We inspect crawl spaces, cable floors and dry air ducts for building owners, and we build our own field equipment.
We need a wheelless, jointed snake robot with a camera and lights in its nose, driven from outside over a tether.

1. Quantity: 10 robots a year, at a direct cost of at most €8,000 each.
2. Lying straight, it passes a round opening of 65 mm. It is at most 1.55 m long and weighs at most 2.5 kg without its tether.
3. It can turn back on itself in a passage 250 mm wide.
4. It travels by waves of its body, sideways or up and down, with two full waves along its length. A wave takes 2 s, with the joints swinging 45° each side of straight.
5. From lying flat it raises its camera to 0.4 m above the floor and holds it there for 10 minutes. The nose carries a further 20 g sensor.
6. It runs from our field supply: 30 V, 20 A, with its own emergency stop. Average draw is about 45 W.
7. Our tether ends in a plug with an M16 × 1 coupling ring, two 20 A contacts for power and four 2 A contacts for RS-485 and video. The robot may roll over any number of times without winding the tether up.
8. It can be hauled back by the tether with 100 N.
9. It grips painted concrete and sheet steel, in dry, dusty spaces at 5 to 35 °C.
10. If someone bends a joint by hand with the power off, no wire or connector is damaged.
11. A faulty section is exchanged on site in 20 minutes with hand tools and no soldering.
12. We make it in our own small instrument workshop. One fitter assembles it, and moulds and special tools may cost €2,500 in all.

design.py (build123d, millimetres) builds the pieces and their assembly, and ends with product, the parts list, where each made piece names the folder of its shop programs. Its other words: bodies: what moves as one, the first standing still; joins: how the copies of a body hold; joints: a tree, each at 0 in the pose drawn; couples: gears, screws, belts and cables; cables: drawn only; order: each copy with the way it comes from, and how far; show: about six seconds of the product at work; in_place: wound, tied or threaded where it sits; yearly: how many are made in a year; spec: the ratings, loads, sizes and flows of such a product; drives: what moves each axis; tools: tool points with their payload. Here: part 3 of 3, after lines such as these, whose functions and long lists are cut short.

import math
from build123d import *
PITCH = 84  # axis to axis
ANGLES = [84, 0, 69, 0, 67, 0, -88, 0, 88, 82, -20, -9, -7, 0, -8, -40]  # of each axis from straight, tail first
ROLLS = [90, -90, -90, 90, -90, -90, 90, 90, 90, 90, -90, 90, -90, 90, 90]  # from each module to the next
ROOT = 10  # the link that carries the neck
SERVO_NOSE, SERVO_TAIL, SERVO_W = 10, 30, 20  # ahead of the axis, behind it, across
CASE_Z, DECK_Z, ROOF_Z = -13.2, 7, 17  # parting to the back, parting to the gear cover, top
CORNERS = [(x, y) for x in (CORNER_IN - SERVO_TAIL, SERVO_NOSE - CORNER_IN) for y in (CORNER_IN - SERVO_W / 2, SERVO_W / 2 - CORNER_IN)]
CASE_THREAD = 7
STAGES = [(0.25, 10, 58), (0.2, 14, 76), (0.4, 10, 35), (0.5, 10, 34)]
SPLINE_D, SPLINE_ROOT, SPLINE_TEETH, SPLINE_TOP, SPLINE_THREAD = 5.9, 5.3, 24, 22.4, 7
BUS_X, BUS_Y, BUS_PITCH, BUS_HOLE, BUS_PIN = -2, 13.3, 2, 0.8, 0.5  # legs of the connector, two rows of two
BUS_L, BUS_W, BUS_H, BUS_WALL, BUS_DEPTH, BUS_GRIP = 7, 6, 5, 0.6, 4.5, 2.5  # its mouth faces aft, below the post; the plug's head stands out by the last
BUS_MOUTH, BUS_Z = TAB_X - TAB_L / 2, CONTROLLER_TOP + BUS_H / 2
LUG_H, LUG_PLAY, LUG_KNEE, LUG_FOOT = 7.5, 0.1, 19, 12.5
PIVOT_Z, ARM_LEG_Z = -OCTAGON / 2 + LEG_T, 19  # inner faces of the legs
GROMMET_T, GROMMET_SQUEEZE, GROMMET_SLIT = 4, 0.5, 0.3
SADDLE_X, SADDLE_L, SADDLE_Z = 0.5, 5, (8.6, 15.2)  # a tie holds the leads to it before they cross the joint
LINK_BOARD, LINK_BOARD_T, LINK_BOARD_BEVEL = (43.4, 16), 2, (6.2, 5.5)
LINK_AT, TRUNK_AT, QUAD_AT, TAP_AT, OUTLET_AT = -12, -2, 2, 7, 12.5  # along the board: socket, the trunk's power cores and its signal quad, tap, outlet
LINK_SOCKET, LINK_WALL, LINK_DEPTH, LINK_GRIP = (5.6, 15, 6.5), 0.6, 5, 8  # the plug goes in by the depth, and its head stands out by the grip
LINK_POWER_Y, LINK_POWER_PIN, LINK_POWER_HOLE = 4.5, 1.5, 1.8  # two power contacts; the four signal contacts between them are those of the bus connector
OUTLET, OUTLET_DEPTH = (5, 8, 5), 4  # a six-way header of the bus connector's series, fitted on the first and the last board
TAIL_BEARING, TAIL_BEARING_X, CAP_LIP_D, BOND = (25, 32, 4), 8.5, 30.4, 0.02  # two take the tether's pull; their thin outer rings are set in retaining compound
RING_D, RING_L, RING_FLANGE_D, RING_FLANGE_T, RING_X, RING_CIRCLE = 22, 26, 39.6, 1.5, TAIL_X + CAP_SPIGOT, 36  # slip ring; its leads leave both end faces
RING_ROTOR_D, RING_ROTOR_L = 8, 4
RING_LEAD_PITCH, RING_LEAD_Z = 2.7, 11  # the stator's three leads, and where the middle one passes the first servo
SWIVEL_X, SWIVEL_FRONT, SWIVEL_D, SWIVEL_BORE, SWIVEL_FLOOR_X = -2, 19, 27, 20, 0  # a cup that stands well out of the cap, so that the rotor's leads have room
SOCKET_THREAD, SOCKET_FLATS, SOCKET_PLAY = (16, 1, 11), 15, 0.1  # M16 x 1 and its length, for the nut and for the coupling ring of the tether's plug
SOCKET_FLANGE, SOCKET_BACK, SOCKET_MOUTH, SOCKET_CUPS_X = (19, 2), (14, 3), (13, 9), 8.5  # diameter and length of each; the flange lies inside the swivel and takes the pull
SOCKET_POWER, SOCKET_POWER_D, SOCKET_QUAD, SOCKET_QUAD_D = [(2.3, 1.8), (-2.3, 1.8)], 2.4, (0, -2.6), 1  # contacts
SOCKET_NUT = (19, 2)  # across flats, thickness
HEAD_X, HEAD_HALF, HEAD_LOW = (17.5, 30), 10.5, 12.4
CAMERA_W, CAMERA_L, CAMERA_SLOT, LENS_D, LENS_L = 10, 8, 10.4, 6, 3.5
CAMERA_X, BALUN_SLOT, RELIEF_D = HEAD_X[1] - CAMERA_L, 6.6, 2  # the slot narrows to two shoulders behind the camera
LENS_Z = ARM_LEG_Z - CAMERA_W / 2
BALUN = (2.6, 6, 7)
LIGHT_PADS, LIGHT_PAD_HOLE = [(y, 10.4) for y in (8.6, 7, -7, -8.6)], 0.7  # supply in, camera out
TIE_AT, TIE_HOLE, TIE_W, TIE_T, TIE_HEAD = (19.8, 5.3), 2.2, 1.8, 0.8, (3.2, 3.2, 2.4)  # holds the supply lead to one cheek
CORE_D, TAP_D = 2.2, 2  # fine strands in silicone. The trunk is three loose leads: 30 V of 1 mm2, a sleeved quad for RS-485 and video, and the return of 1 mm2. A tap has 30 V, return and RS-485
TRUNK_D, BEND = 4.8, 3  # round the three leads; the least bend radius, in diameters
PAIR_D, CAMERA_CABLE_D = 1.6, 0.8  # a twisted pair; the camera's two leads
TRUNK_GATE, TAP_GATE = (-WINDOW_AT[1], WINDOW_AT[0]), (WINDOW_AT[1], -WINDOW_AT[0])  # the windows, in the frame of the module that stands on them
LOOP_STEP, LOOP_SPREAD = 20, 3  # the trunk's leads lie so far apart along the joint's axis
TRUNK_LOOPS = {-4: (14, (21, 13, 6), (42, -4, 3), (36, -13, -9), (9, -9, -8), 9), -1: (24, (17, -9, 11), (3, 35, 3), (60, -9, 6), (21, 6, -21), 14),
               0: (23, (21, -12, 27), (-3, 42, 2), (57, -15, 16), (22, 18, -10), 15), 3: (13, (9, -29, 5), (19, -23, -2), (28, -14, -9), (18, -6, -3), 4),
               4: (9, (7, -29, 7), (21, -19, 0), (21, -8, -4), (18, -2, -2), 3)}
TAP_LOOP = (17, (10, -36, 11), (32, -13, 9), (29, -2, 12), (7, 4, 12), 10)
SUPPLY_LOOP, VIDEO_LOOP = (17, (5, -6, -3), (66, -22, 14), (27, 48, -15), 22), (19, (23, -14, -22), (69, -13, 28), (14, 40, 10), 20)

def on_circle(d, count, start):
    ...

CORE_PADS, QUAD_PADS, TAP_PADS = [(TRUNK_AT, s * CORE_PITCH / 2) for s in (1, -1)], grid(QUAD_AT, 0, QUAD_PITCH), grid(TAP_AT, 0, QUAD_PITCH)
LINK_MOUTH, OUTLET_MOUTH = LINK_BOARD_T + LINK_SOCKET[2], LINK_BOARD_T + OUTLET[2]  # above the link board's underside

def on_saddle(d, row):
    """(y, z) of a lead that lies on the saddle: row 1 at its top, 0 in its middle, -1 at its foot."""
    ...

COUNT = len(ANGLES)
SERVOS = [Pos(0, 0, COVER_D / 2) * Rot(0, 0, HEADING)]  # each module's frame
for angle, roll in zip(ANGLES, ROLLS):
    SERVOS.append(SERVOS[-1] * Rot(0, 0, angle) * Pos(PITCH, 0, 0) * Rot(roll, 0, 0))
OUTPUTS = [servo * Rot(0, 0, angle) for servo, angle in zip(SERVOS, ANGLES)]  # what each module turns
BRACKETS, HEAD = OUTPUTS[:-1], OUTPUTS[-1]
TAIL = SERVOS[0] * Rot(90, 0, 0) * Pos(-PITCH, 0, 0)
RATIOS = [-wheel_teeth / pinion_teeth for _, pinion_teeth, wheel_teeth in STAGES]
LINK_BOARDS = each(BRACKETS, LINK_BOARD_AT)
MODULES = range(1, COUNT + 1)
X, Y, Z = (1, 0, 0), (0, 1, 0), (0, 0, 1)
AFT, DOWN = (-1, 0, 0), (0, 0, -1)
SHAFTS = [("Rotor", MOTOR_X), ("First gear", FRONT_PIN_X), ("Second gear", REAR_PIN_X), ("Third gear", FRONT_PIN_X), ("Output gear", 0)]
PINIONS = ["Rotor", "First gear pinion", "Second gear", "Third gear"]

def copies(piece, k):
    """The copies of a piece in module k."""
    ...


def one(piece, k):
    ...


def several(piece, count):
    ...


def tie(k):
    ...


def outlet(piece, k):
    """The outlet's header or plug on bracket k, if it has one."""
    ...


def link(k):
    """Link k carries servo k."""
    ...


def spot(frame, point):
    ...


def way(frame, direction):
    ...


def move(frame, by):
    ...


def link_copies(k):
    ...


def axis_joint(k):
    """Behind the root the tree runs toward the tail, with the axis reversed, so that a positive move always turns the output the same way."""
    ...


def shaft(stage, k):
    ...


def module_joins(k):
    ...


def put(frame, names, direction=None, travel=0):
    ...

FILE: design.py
def module_order(k):
    """Builds servo k, and stands it on the bracket behind it."""
    f, these = SERVOS[k - 1], lambda *pieces: [c for piece in pieces for c in copies(piece, k)]
    lower, upper = zip(copies("Output bearing outer ring", k), copies("Output bearing inner ring", k))
    pivot = [put(f, these("Pivot bearing outer ring", "Pivot bearing inner ring"), Z, 30), put(f, these("Pivot sleeve"), Z, 30)] if k < COUNT else [put(f, ["Pivot plug-1"], Z, 30)]
    board = [{"group": f"link board {k - 1}", "steps": [put(f, copies("Link board", k - 1)), put(f, copies("Link socket", k - 1) + outlet("header", k - 1), AFT, 5)]}] * (k > 1)
    harness = [put(f, [f"@link board {k - 1}"], AFT, 65), put(f, copies("Link board screw", k - 1), AFT, 10), put(f, copies("Grommet", k - 1), X, 10)] * (k > 1)
    plate, cover = (one("U-bracket", k - 1), one("Grip cover", k - 1)) if k > 1 else ("Tail housing-1", "Tail cover-1")
    return [
        {"group": f"board stack {k}", "steps": [put(f, these("Controller board")), put(f, these("Power pin strip", "Signal pin strip", "Bus connector", "Inductor thermal pad", "Motor washer"), Z, 10),
                                                put(f, these("Power board"), Z, 10), put(f, these("Power pin spacer", "Signal pin spacer"), Z, 10), put(f, these("Encoder sensor board"), Z, 10),
                                                put(f, these("Motor", "Rotor"), Z, 20)]},
        {"group": f"back {k}", "steps": [put(f, these("Servo back")), *pivot, put(f, these("Thermal pad"), Z, 30)]},
        {"group": f"output {k}", "steps": [put(f, these("Output gear")), put(f, these("Encoder magnet"), DOWN, 5)]},
        {"group": f"gear cover {k}", "steps": [put(f, these("Gear cover")), put(f, these("Upper pin bush"), DOWN, 15)]},
        {"group": f"servo {k}", "steps": [put(f, these("Servo case")), put(f, [*lower, *these("Lower pin bush")], Z, 10), put(f, these("Front gear pin", "Rear gear pin"), Z, 10),
                                          put(f, these("First gear", "First gear pinion"), Z, 15), put(f, these("Second gear"), Z, 15), put(f, [f"@output {k}"], Z, 20), put(f, these("Third gear"), Z, 15),
                                          put(f, list(upper), Z, 10), put(f, [f"@gear cover {k}"], Z, 20),
                                          put(f, [f"@board stack {k}"], DOWN, 25), put(f, [f"@back {k}"], DOWN, 25), put(f, these("Case screw"), DOWN, 35)]},
        *board,
        {"group": link(k), "steps": [put(f, [plate]), *harness, *[put(f, outlet("plug", k - 1), AFT, 10)] * (k == COUNT), put(f, these("Tap grommet"), X, 10),
                                     *[put(TAIL, ["@tail cap"], AFT, 35), put(TAIL, several("Cap screw", 4), AFT, 20)] * (k == 1),
                                     put(f, [f"@servo {k}"], X, 10), put(f, these("Lug post"), X, 45), put(f, these("Module screw"), X, 50), put(f, these("Post cap"), X, 10),
                                     {"put": these("Bus plug"), "path": [move(f, (-BUS_DEPTH - 2, 0, 0)), move(f, (0, 15, 0))]}, put(f, these("Wire sheath"), Z, 35), put(f, these("Sheath screw"), X, 45),
                                     {"put": [tie(k)], "in_place": "tied"}, put(f, [cover], X, 105 if k > 1 else 85)]}]


def plug_in(k, plugs, y):
    """A plug whose place on bracket k lies at y comes in through the gap on the outside of the joint's bend, which passes finger and thumb."""
    f, side = OUTPUTS[k - 1], 1 if ANGLES[k - 1] < 0 else -1
    return [{"put": [plug], "path": [move(f, by) for by in ((-10, 0, 0), (0, 14 * side - y, 0), (-12, 0, 0), (0, 20 * side, 0))]} for plug in plugs]


def joint_order(k):
    """Hangs the next link, or the head, on servo k, and plugs the trunk into it."""
    f = OUTPUTS[k - 1]
    return [put(f, [f"@{link(k + 1)}"], X, 40), *[put(f, copies("Pivot screw", k), DOWN, 10)] * (k < COUNT), put(f, copies("Output arm", k), Z, 8),
            put(f, copies("Centre screw", k) + copies("Arm screw", k), Z, 10), *plug_in(k, outlet("plug", k) * (k == 1), OUTLET_AT), *plug_in(k, copies("Link plug", k) * (k < COUNT), LINK_AT)]


def waypoint(body, frame, point, direction=X):
    return [body, spot(frame, point), way(frame, direction)]


ROWS = (1, 0, -1)  # the trunk's leads: 30 V, signal quad, return
BESIDE_LUG, TIE_START, TIE_END = LUG_H - SERVO_TAIL, SADDLE_X - TIE_W / 2, SADDLE_X + TIE_W / 2


def bent(k, corners, d):
    """A lead that lies still in link k, round the corners at its least radius. The corners are in the frame of servo k."""
    points = [Vector(corner) for corner in corners]
    places = [(points[0], points[1] - points[0])]
    for before, corner, after in zip(points, points[1:], points[2:]):
        coming, going = (corner - before).normalized(), (after - corner).normalized()
        reach = BEND * d * math.tan(math.radians(coming.get_angle(going)) / 2)
        arc = Edge.make_tangent_arc(corner - coming * reach, coming, corner + going * reach)
        places += [(arc @ f, arc % f) for f in (0, 0.5, 1) if (arc @ f - places[-1][0]).length > d / 2]
    return [waypoint(link(k), SERVOS[k - 1], *place) for place in [*places, (points[-1], points[-1] - points[-2])]]


def from_board(k, place, gate, d):
    """A lead leaves the link board under servo k at place, and arches forward through the grommet at gate."""
    x, y, z = (SERVOS[k - 1].inverse() * LINK_BOARDS[k - 2] * Pos(*place)).position
    crown = min(-SERVO_TAIL - GROMMET_T - math.dist((y, z), gate) / 2, x - BEND * d)
    return bent(k, [(x, y, z), (crown, y, z), (crown, *gate), (-SERVO_TAIL, *gate)], d)


def under_tie(k, place):
    return [waypoint(link(k), SERVOS[k - 1], (x, *place)) for x in (TIE_START, TIE_END)]


def slack(k, start, there, end, heading, shape, row=0):
    """From under the tie on servo k, in a loop across the joint, to end in the frame there, where the lead arrives along heading."""
    here, tied, (lead_out, *middle, lead_in) = SERVOS[k - 1], (TIE_END, *start), shape
    halfway = here * Rot(0, 0, ANGLES[k - 1] / 2) * Pos(0, 0, row * LOOP_SPREAD)
    curve = Edge.make_bezier(spot(here, tied), spot(here * Pos(lead_out, 0, 0), tied), *[spot(halfway, point) for point in middle], spot(there * Pos(Vector(heading) * -lead_in), end), spot(there, end))
    between = [waypoint(link(k + (f > 0.5)), Pos(), curve @ f, curve % f) for f in (i / 9 for i in range(1, 9))]
    return [*under_tie(k, start), *between, waypoint(link(k + 1), there, end, heading)]


def ring_lead(row):
    """(y, z) in the first module of a stator lead: where it leaves the slip ring's end face, and where it passes the servo."""
    return (0, row * RING_LEAD_PITCH), (TRUNK_GATE[0], RING_LEAD_Z + row * RING_LEAD_PITCH)


def from_slip_ring(row):
    """The lead turns outward in the channel of the tail's floor, and forward beside the servo."""
    (start, gate), end = ring_lead(row), RING_X + RING_L - PITCH
    turn = end + BEND * CORE_D + 0.1
    return bent(1, [(end, *start), (turn, *start), (turn, *gate), (BESIDE_LUG, *gate)], CORE_D)


def through_grommet(k, row):
    """From the lead's hole in the link board; the three lie as a triangle in the grommet, and fan out to the saddle."""
    pad = {1: CORE_PADS[1], 0: (QUAD_AT, 0), -1: CORE_PADS[0]}[row]
    places = lambda turn: [(TRUNK_GATE[0] + y, TRUNK_GATE[1] + z) for y, z in on_circle(TRUNK_D - CORE_D, len(ROWS), turn)]
    twisted = ROLLS[k - 2] < 0  # a third of a turn, where the module stands the other way round
    return [*from_board(k, (*pad, LINK_BOARD_T), places(-60 if twisted else 60)[1 - row], CORE_D), *[waypoint(link(k), SERVOS[k - 1], (-SERVO_TAIL * 0.6, *places(30)[1 - row]))] * twisted]

def trunk(k, row):
    """One lead of link k, from its board or the slip ring to its plug on the next link's board."""
    end = (LINK_AT, -row * LINK_POWER_Y, LINK_MOUTH + LINK_GRIP)
    loop = slack(k, on_saddle(CORE_D, row), LINK_BOARDS[k - 1], end, DOWN, TRUNK_LOOPS[round(ANGLES[k - 1] / LOOP_STEP)], row)
    return [*(through_grommet(k, row) if k > 1 else from_slip_ring(row)), *loop]


def to_bus_plug(k):
    return [waypoint(link(k), SERVOS[k - 1], point) for point in ((BESIDE_LUG - 3, *TAP_GATE), (BUS_MOUTH - BUS_GRIP, BUS_Y, BUS_Z))]


def tap(k):
    return from_board(k, (TAP_AT, 0, LINK_BOARD_T), TAP_GATE, TAP_D) + to_bus_plug(k)


def first_tap():
    """From the outlet of the first link board back across axis 1, beside the trunk into the tail, round the slip ring and forward to the first servo."""
    outside = lambda place: (place[0] - (CORE_D + TAP_D) / 2, place[1])
    loop = slack(1, outside(on_saddle(CORE_D, 0)), LINK_BOARDS[0], (OUTLET_AT, 0, OUTLET_MOUTH + OUTLET_DEPTH), DOWN, TAP_LOOP)
    gate, x = outside(ring_lead(0)[1]), -SERVO_TAIL - GROMMET_T - 1.5 * BEND * TAP_D
    inward = bent(1, [(BESIDE_LUG, *gate), (x, *gate), (x, RING_D / 2, RING_D / 2 + BEND * TAP_D), (x, *TAP_GATE), (-SERVO_TAIL, *TAP_GATE)], TAP_D)
    return [*[[body, at, [-v for v in heading]] for body, at, heading in reversed(loop)], *inward, *to_bus_plug(1)]


def head_lead(row, end, heading, shape):
    """A pair from the outlet of the last link board, through the trunk's grommet and across the last joint."""
    gate = (TRUNK_GATE[0], TRUNK_GATE[1] + row * PAIR_D / 2)
    return from_board(COUNT, (OUTLET_AT, -row * BUS_PITCH / 2, OUTLET_MOUTH + OUTLET_DEPTH), gate, PAIR_D) + slack(COUNT, on_saddle(PAIR_D, row), HEAD, end, heading, shape)


def head_video():
    return head_lead(1, (CAMERA_X - BALUN[0] / 2, 0, ARM_LEG_Z - BALUN[2]), Z, VIDEO_LOOP)


def head_supply():
    (y0, z), (y1, _) = LIGHT_PADS[:2]
    y = (y0 + y1) / 2
    return [*head_lead(-1, (TIE_AT[0], y, HEAD_LOW - PAIR_D / 2), X, SUPPLY_LOOP), waypoint("head", HEAD, (HEAD_X[1], y, z))]


def rotor_lead(cup):
    """Cut to length and soldered to its cup outside the swivel, so that it runs straight."""
    root = Vector(cup).normalized() * CORE_D
    return [waypoint("swivel", TAIL, (SOCKET_CUPS_X, *cup)), waypoint("swivel", TAIL, (RING_X - RING_ROTOR_L, root.X, root.Y))]


def camera_supply():
    (y0, z), (y1, _) = LIGHT_PADS[2:]
    return [waypoint("head", HEAD, (HEAD_X[1], (y0 + y1) / 2, z), AFT), waypoint("head", HEAD, (HEAD_X[1] - 3, -CAMERA_W / 2, z), Y)]


def shape(sideways, upward, axes=MODULES):
    """The move that bends the spine, at each of the axes k, by sideways(k) or upward(k) from straight."""
    roll = lambda k: math.radians(sum(ROLLS[:k - 1]))
    return {f"axis {k}": round(sideways(k) * math.cos(roll(k)) + upward(k) * math.sin(roll(k)) - ANGLES[k - 1], 1) for k in axes}


def look(turn, nod):
    return shape(lambda k: turn, lambda k: nod, range(ROOT + 1, COUNT + 1))


def slither(phase):
    """Two sine waves along the body, in the floor's plane."""
    return shape(lambda k: 45 * math.sin(math.radians(720 * k / COUNT + phase)), lambda k: 0)


def hump(crest, slope):
    """The crawling gait round a corner: a hump that travels from the tail to the head."""
    return shape(lambda k: 60 * (k == ROOT - 1), lambda k: {0: -2 * slope, 2: slope}.get(abs(k - crest), 0))


def thread(d, pitch, start, end, male=False):
    return {"male": male, "d": d, "pitch": pitch, "from": list(start), "to": list(end)}


STALL_TORQUE, STALL_AMPS, LASTING_AMPS, MOTOR_RPM, EFFICIENCY = 0.011, 3.3, 0.9, 20000, 0.7  # of the motor, in N m; of the four stages together
REDUCTION = math.prod(RATIOS)
PEAK = STALL_TORQUE * REDUCTION * EFFICIENCY
RATING = {"rated": round(PEAK * LASTING_AMPS / STALL_AMPS, 2), "peak": round(PEAK, 2), "speed": round(MOTOR_RPM * 360 / 60 / REDUCTION)}

SERVO = "standard digital servo 40 x 20 x 37, geared 375 : 1"
MOTOR = "brushed DC motor 17 x 19 of that servo, 7.4 V, 3.3 A, 11 mN m at stall, 20000 rpm, with pinion and suppressor"
OUTPUT_BALLS, PIVOT_BALLS, SWIVEL_BALLS = "ball bearing MR106, 6 x 10 x 2.5", "ball bearing MR84-ZZ, 4 x 8 x 3", "thin-section ball bearing 6705-2RS, 25 x 32 x 4"
FIRST_GEAR = "compound spur gear 1, nylon wheel of 58 teeth on a hardened steel pinion of 14"
SLIP_RING = "capsule slip ring 22 x 26 with flange, 2 circuits of 20 A and 4 of 2 A, 48 V"
CABLE_TIE = {"bought": "miniature cable tie 1.8 x 71, trimmed", "material": "PA6", "finish": "black plastic", "grams": 0.08, "flexible": True}

product = {
    "name": "Modular snake robot",
    "yearly": 10,
    "pieces": {
        "U-bracket": {"folder": "u_bracket", "material": "aluminium 7075-T6", "finish": "aluminium"},
        "Servo back": {"folder": "servo_back", "material": "aluminium 6061-T6", "finish": "aluminium"},
        "Lug post": {"folder": "lug_post", "material": "aluminium 6061-T6", "finish": "aluminium"},
        "Pivot sleeve": {"folder": "pivot_sleeve", "material": "stainless steel 303", "finish": "stainless steel"},
        "Pivot plug": {"folder": "pivot_plug", "material": "aluminium 6061-T6", "finish": "aluminium"},
        "Grip cover": {"folder": "grip_cover", "material": "silicone", "finish": "#cdbb88 rubber"},
        "Tail cover": {"folder": "tail_cover", "material": "silicone", "finish": "#cdbb88 rubber"},
        "Wire sheath": {"folder": "wire_sheath", "material": "PA12", "finish": "#e9e4d4 plastic"},
        "Post cap": {"folder": "post_cap", "material": "PA12", "finish": "#e9e4d4 plastic"},
        "Bezel": {"folder": "bezel", "material": "PA12", "finish": "black plastic"},
        "Grommet": {"folder": "grommet", "material": "silicone", "finish": "black rubber"},
        "Tap grommet": {"folder": "tap_grommet", "material": "silicone", "finish": "black rubber"},
        "Drive bush": {"folder": "drive_bush", "material": "silicone", "finish": "black rubber"},
        "Motor washer": {"folder": "motor_washer", "material": "silicone", "finish": "white rubber"},
        "Thermal pad": {"folder": "thermal_pad", "material": "silicone", "finish": "grey rubber"},
        "Inductor thermal pad": {"folder": "coil_pad", "material": "silicone", "finish": "grey rubber"},
        "Controller board": {"folder": "controller_board", "material": "FR4", "finish": "green plastic"},
        "Power board": {"folder": "power_board", "material": "FR4", "finish": "green plastic"},
        "Encoder sensor board": {"folder": "sensor_board", "material": "FR4", "finish": "green plastic"},
        "Link board": {"folder": "link_board", "material": "FR4", "finish": "black plastic"},
        "Light board": {"folder": "light_board", "material": "FR4", "finish": "black plastic"},
        "Head frame": {"folder": "head_frame", "material": "aluminium 6061-T6", "finish": "black anodised"},
        "Tail housing": {"folder": "tail_housing", "material": "aluminium 6061-T6", "finish": "aluminium"},
        "Tail cap": {"folder": "tail_cap", "material": "aluminium 6061-T6", "finish": "black anodised"},
        "Swivel": {"folder": "swivel", "material": "aluminium 6061-T6", "finish": "black anodised"},
        # Case, motor, gears, pins, bushes, output bearings and arm of a module all come out of one bought servo.
        "Servo case": {"bought": f"middle case of a {SERVO}", "material": "PA6-GF30", "finish": "black plastic", "grams": 7},
        "Gear cover": {"bought": f"gear cover of a {SERVO}, ears trimmed", "material": "PA6-GF30", "finish": "black plastic", "grams": 3.8,
                       "threads": [thread(2, 0.4, (x, y, DECK_Z), (x, y, DECK_Z + CASE_THREAD)) for x, y in CORNERS]},
        "Motor": {"bought": MOTOR, "material": "steel", "finish": "nickel", "grams": 12},
        "Rotor": {"bought": MOTOR, "material": "steel", "finish": "brass", "grams": 7},
        "First gear": {"bought": FIRST_GEAR, "material": "PA6", "finish": "white plastic", "grams": 0.25},
        "First gear pinion": {"bought": FIRST_GEAR, "material": "case-hardening steel 16MnCr5", "finish": "steel", "grams": 0.07},
        "Second gear": {"bought": "compound spur gear 2, 76 and 10 teeth, hardened titanium alloy", "material": "titanium", "finish": "steel", "grams": 1.6},
        "Third gear": {"bought": "compound spur gear 3, 35 and 10 teeth, hardened titanium alloy", "material": "titanium", "finish": "steel", "grams": 1.4},
        "Output gear": {"bought": "output spur gear, 34 teeth, 24-tooth spline, hardened titanium alloy", "material": "titanium", "finish": "steel", "grams": 4.8,
                        "threads": [thread(3, 0.5, (0, 0, SPLINE_TOP), (0, 0, SPLINE_TOP - SPLINE_THREAD))]},
        "Front gear pin": {"bought": "hardened steel gear pin 2 x 12", "material": "steel", "finish": "steel", "grams": 0.3},
        "Rear gear pin": {"bought": "hardened steel gear pin 2 x 9", "material": "steel", "finish": "steel", "grams": 0.22},
        "Lower pin bush": {"bought": "brass gear pin bush 2 x 4 x 1.6", "material": "brass", "finish": "brass", "grams": 0.13},
        "Upper pin bush": {"bought": "brass gear pin bush 2 x 4 x 2.4", "material": "brass", "finish": "brass", "grams": 0.19},
        "Output bearing outer ring": {"bought": OUTPUT_BALLS, "material": "steel", "finish": "steel", "grams": 0.4},
        "Output bearing inner ring": {"bought": OUTPUT_BALLS, "material": "steel", "finish": "steel", "grams": 0.2},
        "Pivot bearing outer ring": {"bought": PIVOT_BALLS, "material": "steel", "finish": "steel", "grams": 0.4},
        "Pivot bearing inner ring": {"bought": PIVOT_BALLS, "material": "steel", "finish": "steel", "grams": 0.2},
        "Encoder magnet": {"bought": "encoder magnet 5 x 2.5, NdFeB, magnetised across its diameter", "material": "NdFeB", "finish": "nickel", "grams": 0.37},
        "Output arm": {"bought": "single-sided horn, aluminium, 24-tooth spline", "material": "aluminium", "finish": "#4f97e0 paint", "grams": 1.7},
        "Power pin strip": {"bought": "board stacking pin strip 1x3, 2 mm pitch, 4 A, two bars over 8.7 mm", "material": "brass", "finish": "tin", "grams": 0.18},
        "Signal pin strip": {"bought": "board stacking pin strip 1x5, 1.27 mm pitch, two bars over 8.7 mm", "material": "brass", "finish": "tin", "grams": 0.14},
        "Power pin spacer": {"bought": "spacer bar 4 mm for three pins of 2 mm pitch", "material": "PA6", "finish": "black plastic", "grams": 0.05},
        "Signal pin spacer": {"bought": "spacer bar 4 mm for five pins of 1.27 mm pitch", "material": "PA6", "finish": "black plastic", "grams": 0.04},
        "Bus connector": {"bought": "keyed right-angle box header 2x2, 2 mm pitch, 2 A", "material": "PA6", "finish": "black plastic", "grams": 0.3},
        "Bus plug": {"bought": "keyed crimp plug 2x2, 2 mm pitch, 2 A, with friction lock", "material": "PA6", "finish": "black plastic", "grams": 0.2},
        "Link socket": {"bought": "keyed latching upright hybrid header, 2 power contacts of 20 A and 4 signal contacts of 2 A", "material": "PA6", "finish": "black plastic", "grams": 0.9},
        "Link plug": {"bought": "keyed latching hybrid crimp plug, 2 contacts of 20 A for 1 mm2 and 4 of 2 A", "material": "PA6", "finish": "black plastic", "grams": 1.2},
        "Outlet header": {"bought": "keyed upright box header 2x3, 2 mm pitch, 2 A", "material": "PA6", "finish": "black plastic", "grams": 0.3},
        "Outlet plug": {"bought": "keyed crimp plug 2x3, 2 mm pitch, 2 A, with friction lock", "material": "PA6", "finish": "black plastic", "grams": 0.3},
        "Camera": {"bought": "miniature colour video camera 10 mm, 5 to 36 V, 0.5 W", "material": "ABS", "finish": "black plastic", "grams": 2.5},
        "Video balun": {"bought": "video balun transformer 75 to 100 ohm", "material": "ferrite", "finish": "black plastic", "grams": 0.5},
        "Slip ring body": {"bought": SLIP_RING, "material": "ABS", "finish": "black plastic", "grams": 18},
        "Slip ring rotor": {"bought": SLIP_RING, "material": "ABS", "finish": "black plastic", "grams": 5},
        "Tether socket": {"bought": "keyed circular hybrid panel socket with M16 x 1 screw coupling, 2 pins of 20 A and 4 of 2 A, 60 V, solder cups", "material": "brass", "finish": "nickel", "grams": 11,
                          "threads": [thread(*SOCKET_THREAD[:2], (0, 0, SWIVEL_FLOOR_X - SOCKET_THREAD[2]), (0, 0, SWIVEL_FLOOR_X), male=True)]},
        "Socket nut": {"bought": "panel nut M16 x 1, 19 across flats", "material": "brass", "finish": "nickel", "grams": 1.9, "threads": [thread(*SOCKET_THREAD[:2], (0, 0, 0), (0, 0, SOCKET_NUT[1]))]},
        "Swivel bearing outer ring": {"bought": SWIVEL_BALLS, "material": "steel", "finish": "steel", "grams": 4.4},
        "Swivel bearing inner ring": {"bought": SWIVEL_BALLS, "material": "steel", "finish": "steel", "grams": 2.7},
        "Circlip": {"bought": "shaft snap ring SW 25, 2.15 x 1.2, groove 24.4 x 1.3", "material": "spring steel", "finish": "blackened spring steel", "grams": 1.6},
        "Cable tie": CABLE_TIE,
        "Harness tie": CABLE_TIE,
        "Tail lead tie": CABLE_TIE,
        "Head lead tie": CABLE_TIE,
        "Module screw": {"bought": "ISO4762 M3x16", "finish": "blackened steel"},
        "Case screw": {"bought": "ISO4762 M2x30"},
        "Sheath screw": {"bought": "ISO4762 M2x5"},
        "Slip ring screw": {"bought": "ISO4762 M2x4"},
        "Cap screw": {"bought": "ISO4762 M2x5"},
        "Centre screw": {"bought": "ISO7380 M3x6", "finish": "blackened steel"},
        "Arm screw": {"bought": "ISO7045 M2x5"},
        "Link board screw": {"bought": "ISO4762 M2x4"},
        "Light board screw": {"bought": "ISO7045 M2x6", "finish": "blackened steel"},
        "Pivot screw": {"bought": "ISO10642 M2.5x6", "finish": "blackened steel"},
    },
    "bodies": {
        **{link(k): link_copies(k) for k in [ROOT, *range(1, COUNT + 2)]},
        **{shaft(stage, k): sorted({one(SHAFTS[stage][0], k), one(PINIONS[stage], k)}) for k in MODULES for stage in range(len(STAGES))},
        "swivel": ["Swivel-1", *several("Swivel bearing inner ring", 2), "Circlip-1", "Tether socket-1", "Socket nut-1", "Drive bush-1", "Slip ring rotor-1"],
    },
    "joins": [
        *[join for k in MODULES for join in module_joins(k)],
        *[[outer, "Tail cap-1", "glue"] for outer in several("Swivel bearing outer ring", 2)], *[[inner, "Swivel-1", "press"] for inner in several("Swivel bearing inner ring", 2)],
        ["Circlip-1", "Swivel-1", "snap"], ["Drive bush-1", "Swivel-1", "press"], ["Slip ring rotor-1", "Drive bush-1", "press"],
        ["Pivot plug-1", one("Servo back", COUNT), "press"], ["Camera-1", "Head frame-1", "glue"], ["Cable tie-1", "Head frame-1", "tie"],
        ["Video balun-1", "Camera-1", "solder"], ["Video balun-1", "Head frame-1", "glue"],  # potted in its slot with the end of its lead, as are the light board's lead ends
    ],
    "joints": [
        *[axis_joint(k) for k in [*range(ROOT, COUNT + 1), *range(ROOT - 1, 0, -1)]],
        *[{"name": shaft(stage, k), "type": "hinge", "on": link(k), "moves": shaft(stage, k), "at": spot(SERVOS[k - 1], (SHAFTS[stage][1], 0, DECK_Z)), "axis": way(SERVOS[k - 1], Z)}
          for k in MODULES for stage in range(len(STAGES))],
        {"name": "tail swivel", "type": "hinge", "on": link(1), "moves": "swivel", "at": spot(TAIL, (TAIL_BEARING_X, 0, 0)), "axis": way(TAIL, X)},
    ],
    "couples": [{"follows": shaft(stage, k), "drive": shaft(stage + 1, k), "ratio": RATIOS[stage], "between": [one(PINIONS[stage], k), one(SHAFTS[stage + 1][0], k)]}
                for k in MODULES for stage in reversed(range(len(STAGES)))],
    # Peak, 2.89 N m: the motor's 3.3 A, which the bridge holds from 8.4 V, through 375 : 1 at 70%. Unloaded, a joint turns 320 degrees a second.
    # Rated, 0.79 N m: 0.9 A, which leaves the winding near 105 C at 30 K/W. A timer on the controller lowers the bridge's limit to that after 4 s at the peak, whatever the firmware does.
    "drives": [{"joint": f"axis {k}", "by": [one("Motor", k), one("Rotor", k)], **RATING} for k in MODULES],
    "tools": [{"on": "Camera-1", "at": spot(HEAD, (HEAD_X[1] + LENS_L, 0, LENS_Z)), "payload_kg": 0.02}],
    # Rails: 30 V from the outside supply of 20 A with its stop button and a slow 10 A fuse: 1.5 A usual, 4.7 A with all drives at their rating, 17 A for 4 s with all at their peak, which the fuse bears.
    # It passes one 20 A contact of the tether socket, the slip ring and each link plug, a 1 mm2 core and two 70 um planes of each link board, and returns likewise; RS-485 and video have a pair each.
    # 8.4 V, 5 A in each servo from its power board, behind a 2 A fuse and clamped at 11 V; 3.3 V, 40 mA from each controller's regulator.
    # Each motor is soldered to the H-bridge of its controller, which limits it to 3.3 A; encoder and accelerometer reach it by the signal pin strip. There are no brakes; the controller shorts its motor whenever the supply fails.
    # Each link's trunk is soldered to its link board and ends in a link plug; that of link 1 is the slip ring's leads. Each thin branch starts behind a 2 A fuse on a link board:
    # the tap (30 V, return, RS-485; 1.1 A at most) to the servo's bus plug, and the outlet, which on the first board feeds servo 1 and on the last one the head.
    # The head has a pair to the balun and a pair to the light board, which feeds the camera. A jumper on the last board ends the RS-485 pair with 120 ohm.
    "cables": [
        *[{"d": CORE_D, "finish": "black silicone", "through": trunk(k, row)} for k in MODULES[:-1] for row in ROWS],
        *[{"d": TAP_D, "finish": "black silicone", "through": tap(k) if k > 1 else first_tap()} for k in MODULES],
        {"d": PAIR_D, "finish": "black silicone", "through": head_video()},
        {"d": PAIR_D, "finish": "black silicone", "through": head_supply()},
        {"d": CAMERA_CABLE_D, "finish": "red silicone", "through": camera_supply()},
        *[{"d": CORE_D, "finish": "black silicone", "through": rotor_lead(cup)} for cup in (*SOCKET_POWER, SOCKET_QUAD)],
    ],
    # A link's harness comes soldered to its board and is laid in through the plate's slits; its link plug hangs free until the joint is made. A link comes off with its tie uncut.
    # Slip ring and socket are soldered together on the bench and go into the swivel as one. The ring's link plug passes the hole in the tail's floor before servo 1 goes on.
    "order": [
        {"group": "slip ring", "steps": [put(TAIL, ["Slip ring body-1", "Slip ring rotor-1"]), put(TAIL, ["Drive bush-1"], AFT, 10)]},
        {"group": "tail cap", "steps": [put(TAIL, ["Tail cap-1"]), *[put(TAIL, [one("Swivel bearing outer ring", i), one("Swivel bearing inner ring", i)], X, 20) for i in (1, 2)],
                                        put(TAIL, ["Swivel-1"], AFT, 20), put(TAIL, ["Circlip-1"], X, 15), put(TAIL, ["Tether socket-1"], X, 35), put(TAIL, ["@slip ring"], X, 15),
                                        put(TAIL, several("Slip ring screw", 3), X, 30), put(TAIL, ["Socket nut-1"], AFT, 15)]},
        {"group": "head", "steps": [put(HEAD, ["Head frame-1"]), put(HEAD, ["Camera-1"], DOWN, 15), put(HEAD, ["Video balun-1"], DOWN, 15), put(HEAD, ["Light board-1"], X, 8),
                                    put(HEAD, ["Bezel-1"], X, 8), put(HEAD, several("Light board screw", 2), X, 10), {"put": ["Cable tie-1"], "in_place": "tied"}]},
        *[step for k in MODULES for step in module_order(k)],
        put(TAIL, [f"@{link(1)}"]),
        *[step for k in MODULES for step in joint_order(k)],
    ],
    "show": [{"move": look(-18, -12), "seconds": 0.8}, {"move": look(18, -22), "seconds": 0.9},
             {"move": shape(lambda k: 41, lambda k: 0), "seconds": 1.2},
             {"move": slither(135), "seconds": 0.8}, *[{"move": slither(phase), "seconds": 0.4, "steady": True} for phase in (225, 315, 405)],
             *[{"move": hump(crest, slope), "seconds": 0.3} for crest in (4, 6, 12) for slope in (0, 22)]],
    "spec": {"grams": 1950, "volts": 30, "watts": 45,
             "loads": [{"on": "Tether socket-1", "newtons": 100, "way": way(TAIL, AFT)}]},  # hauled back by its tether, at five times its weight
}
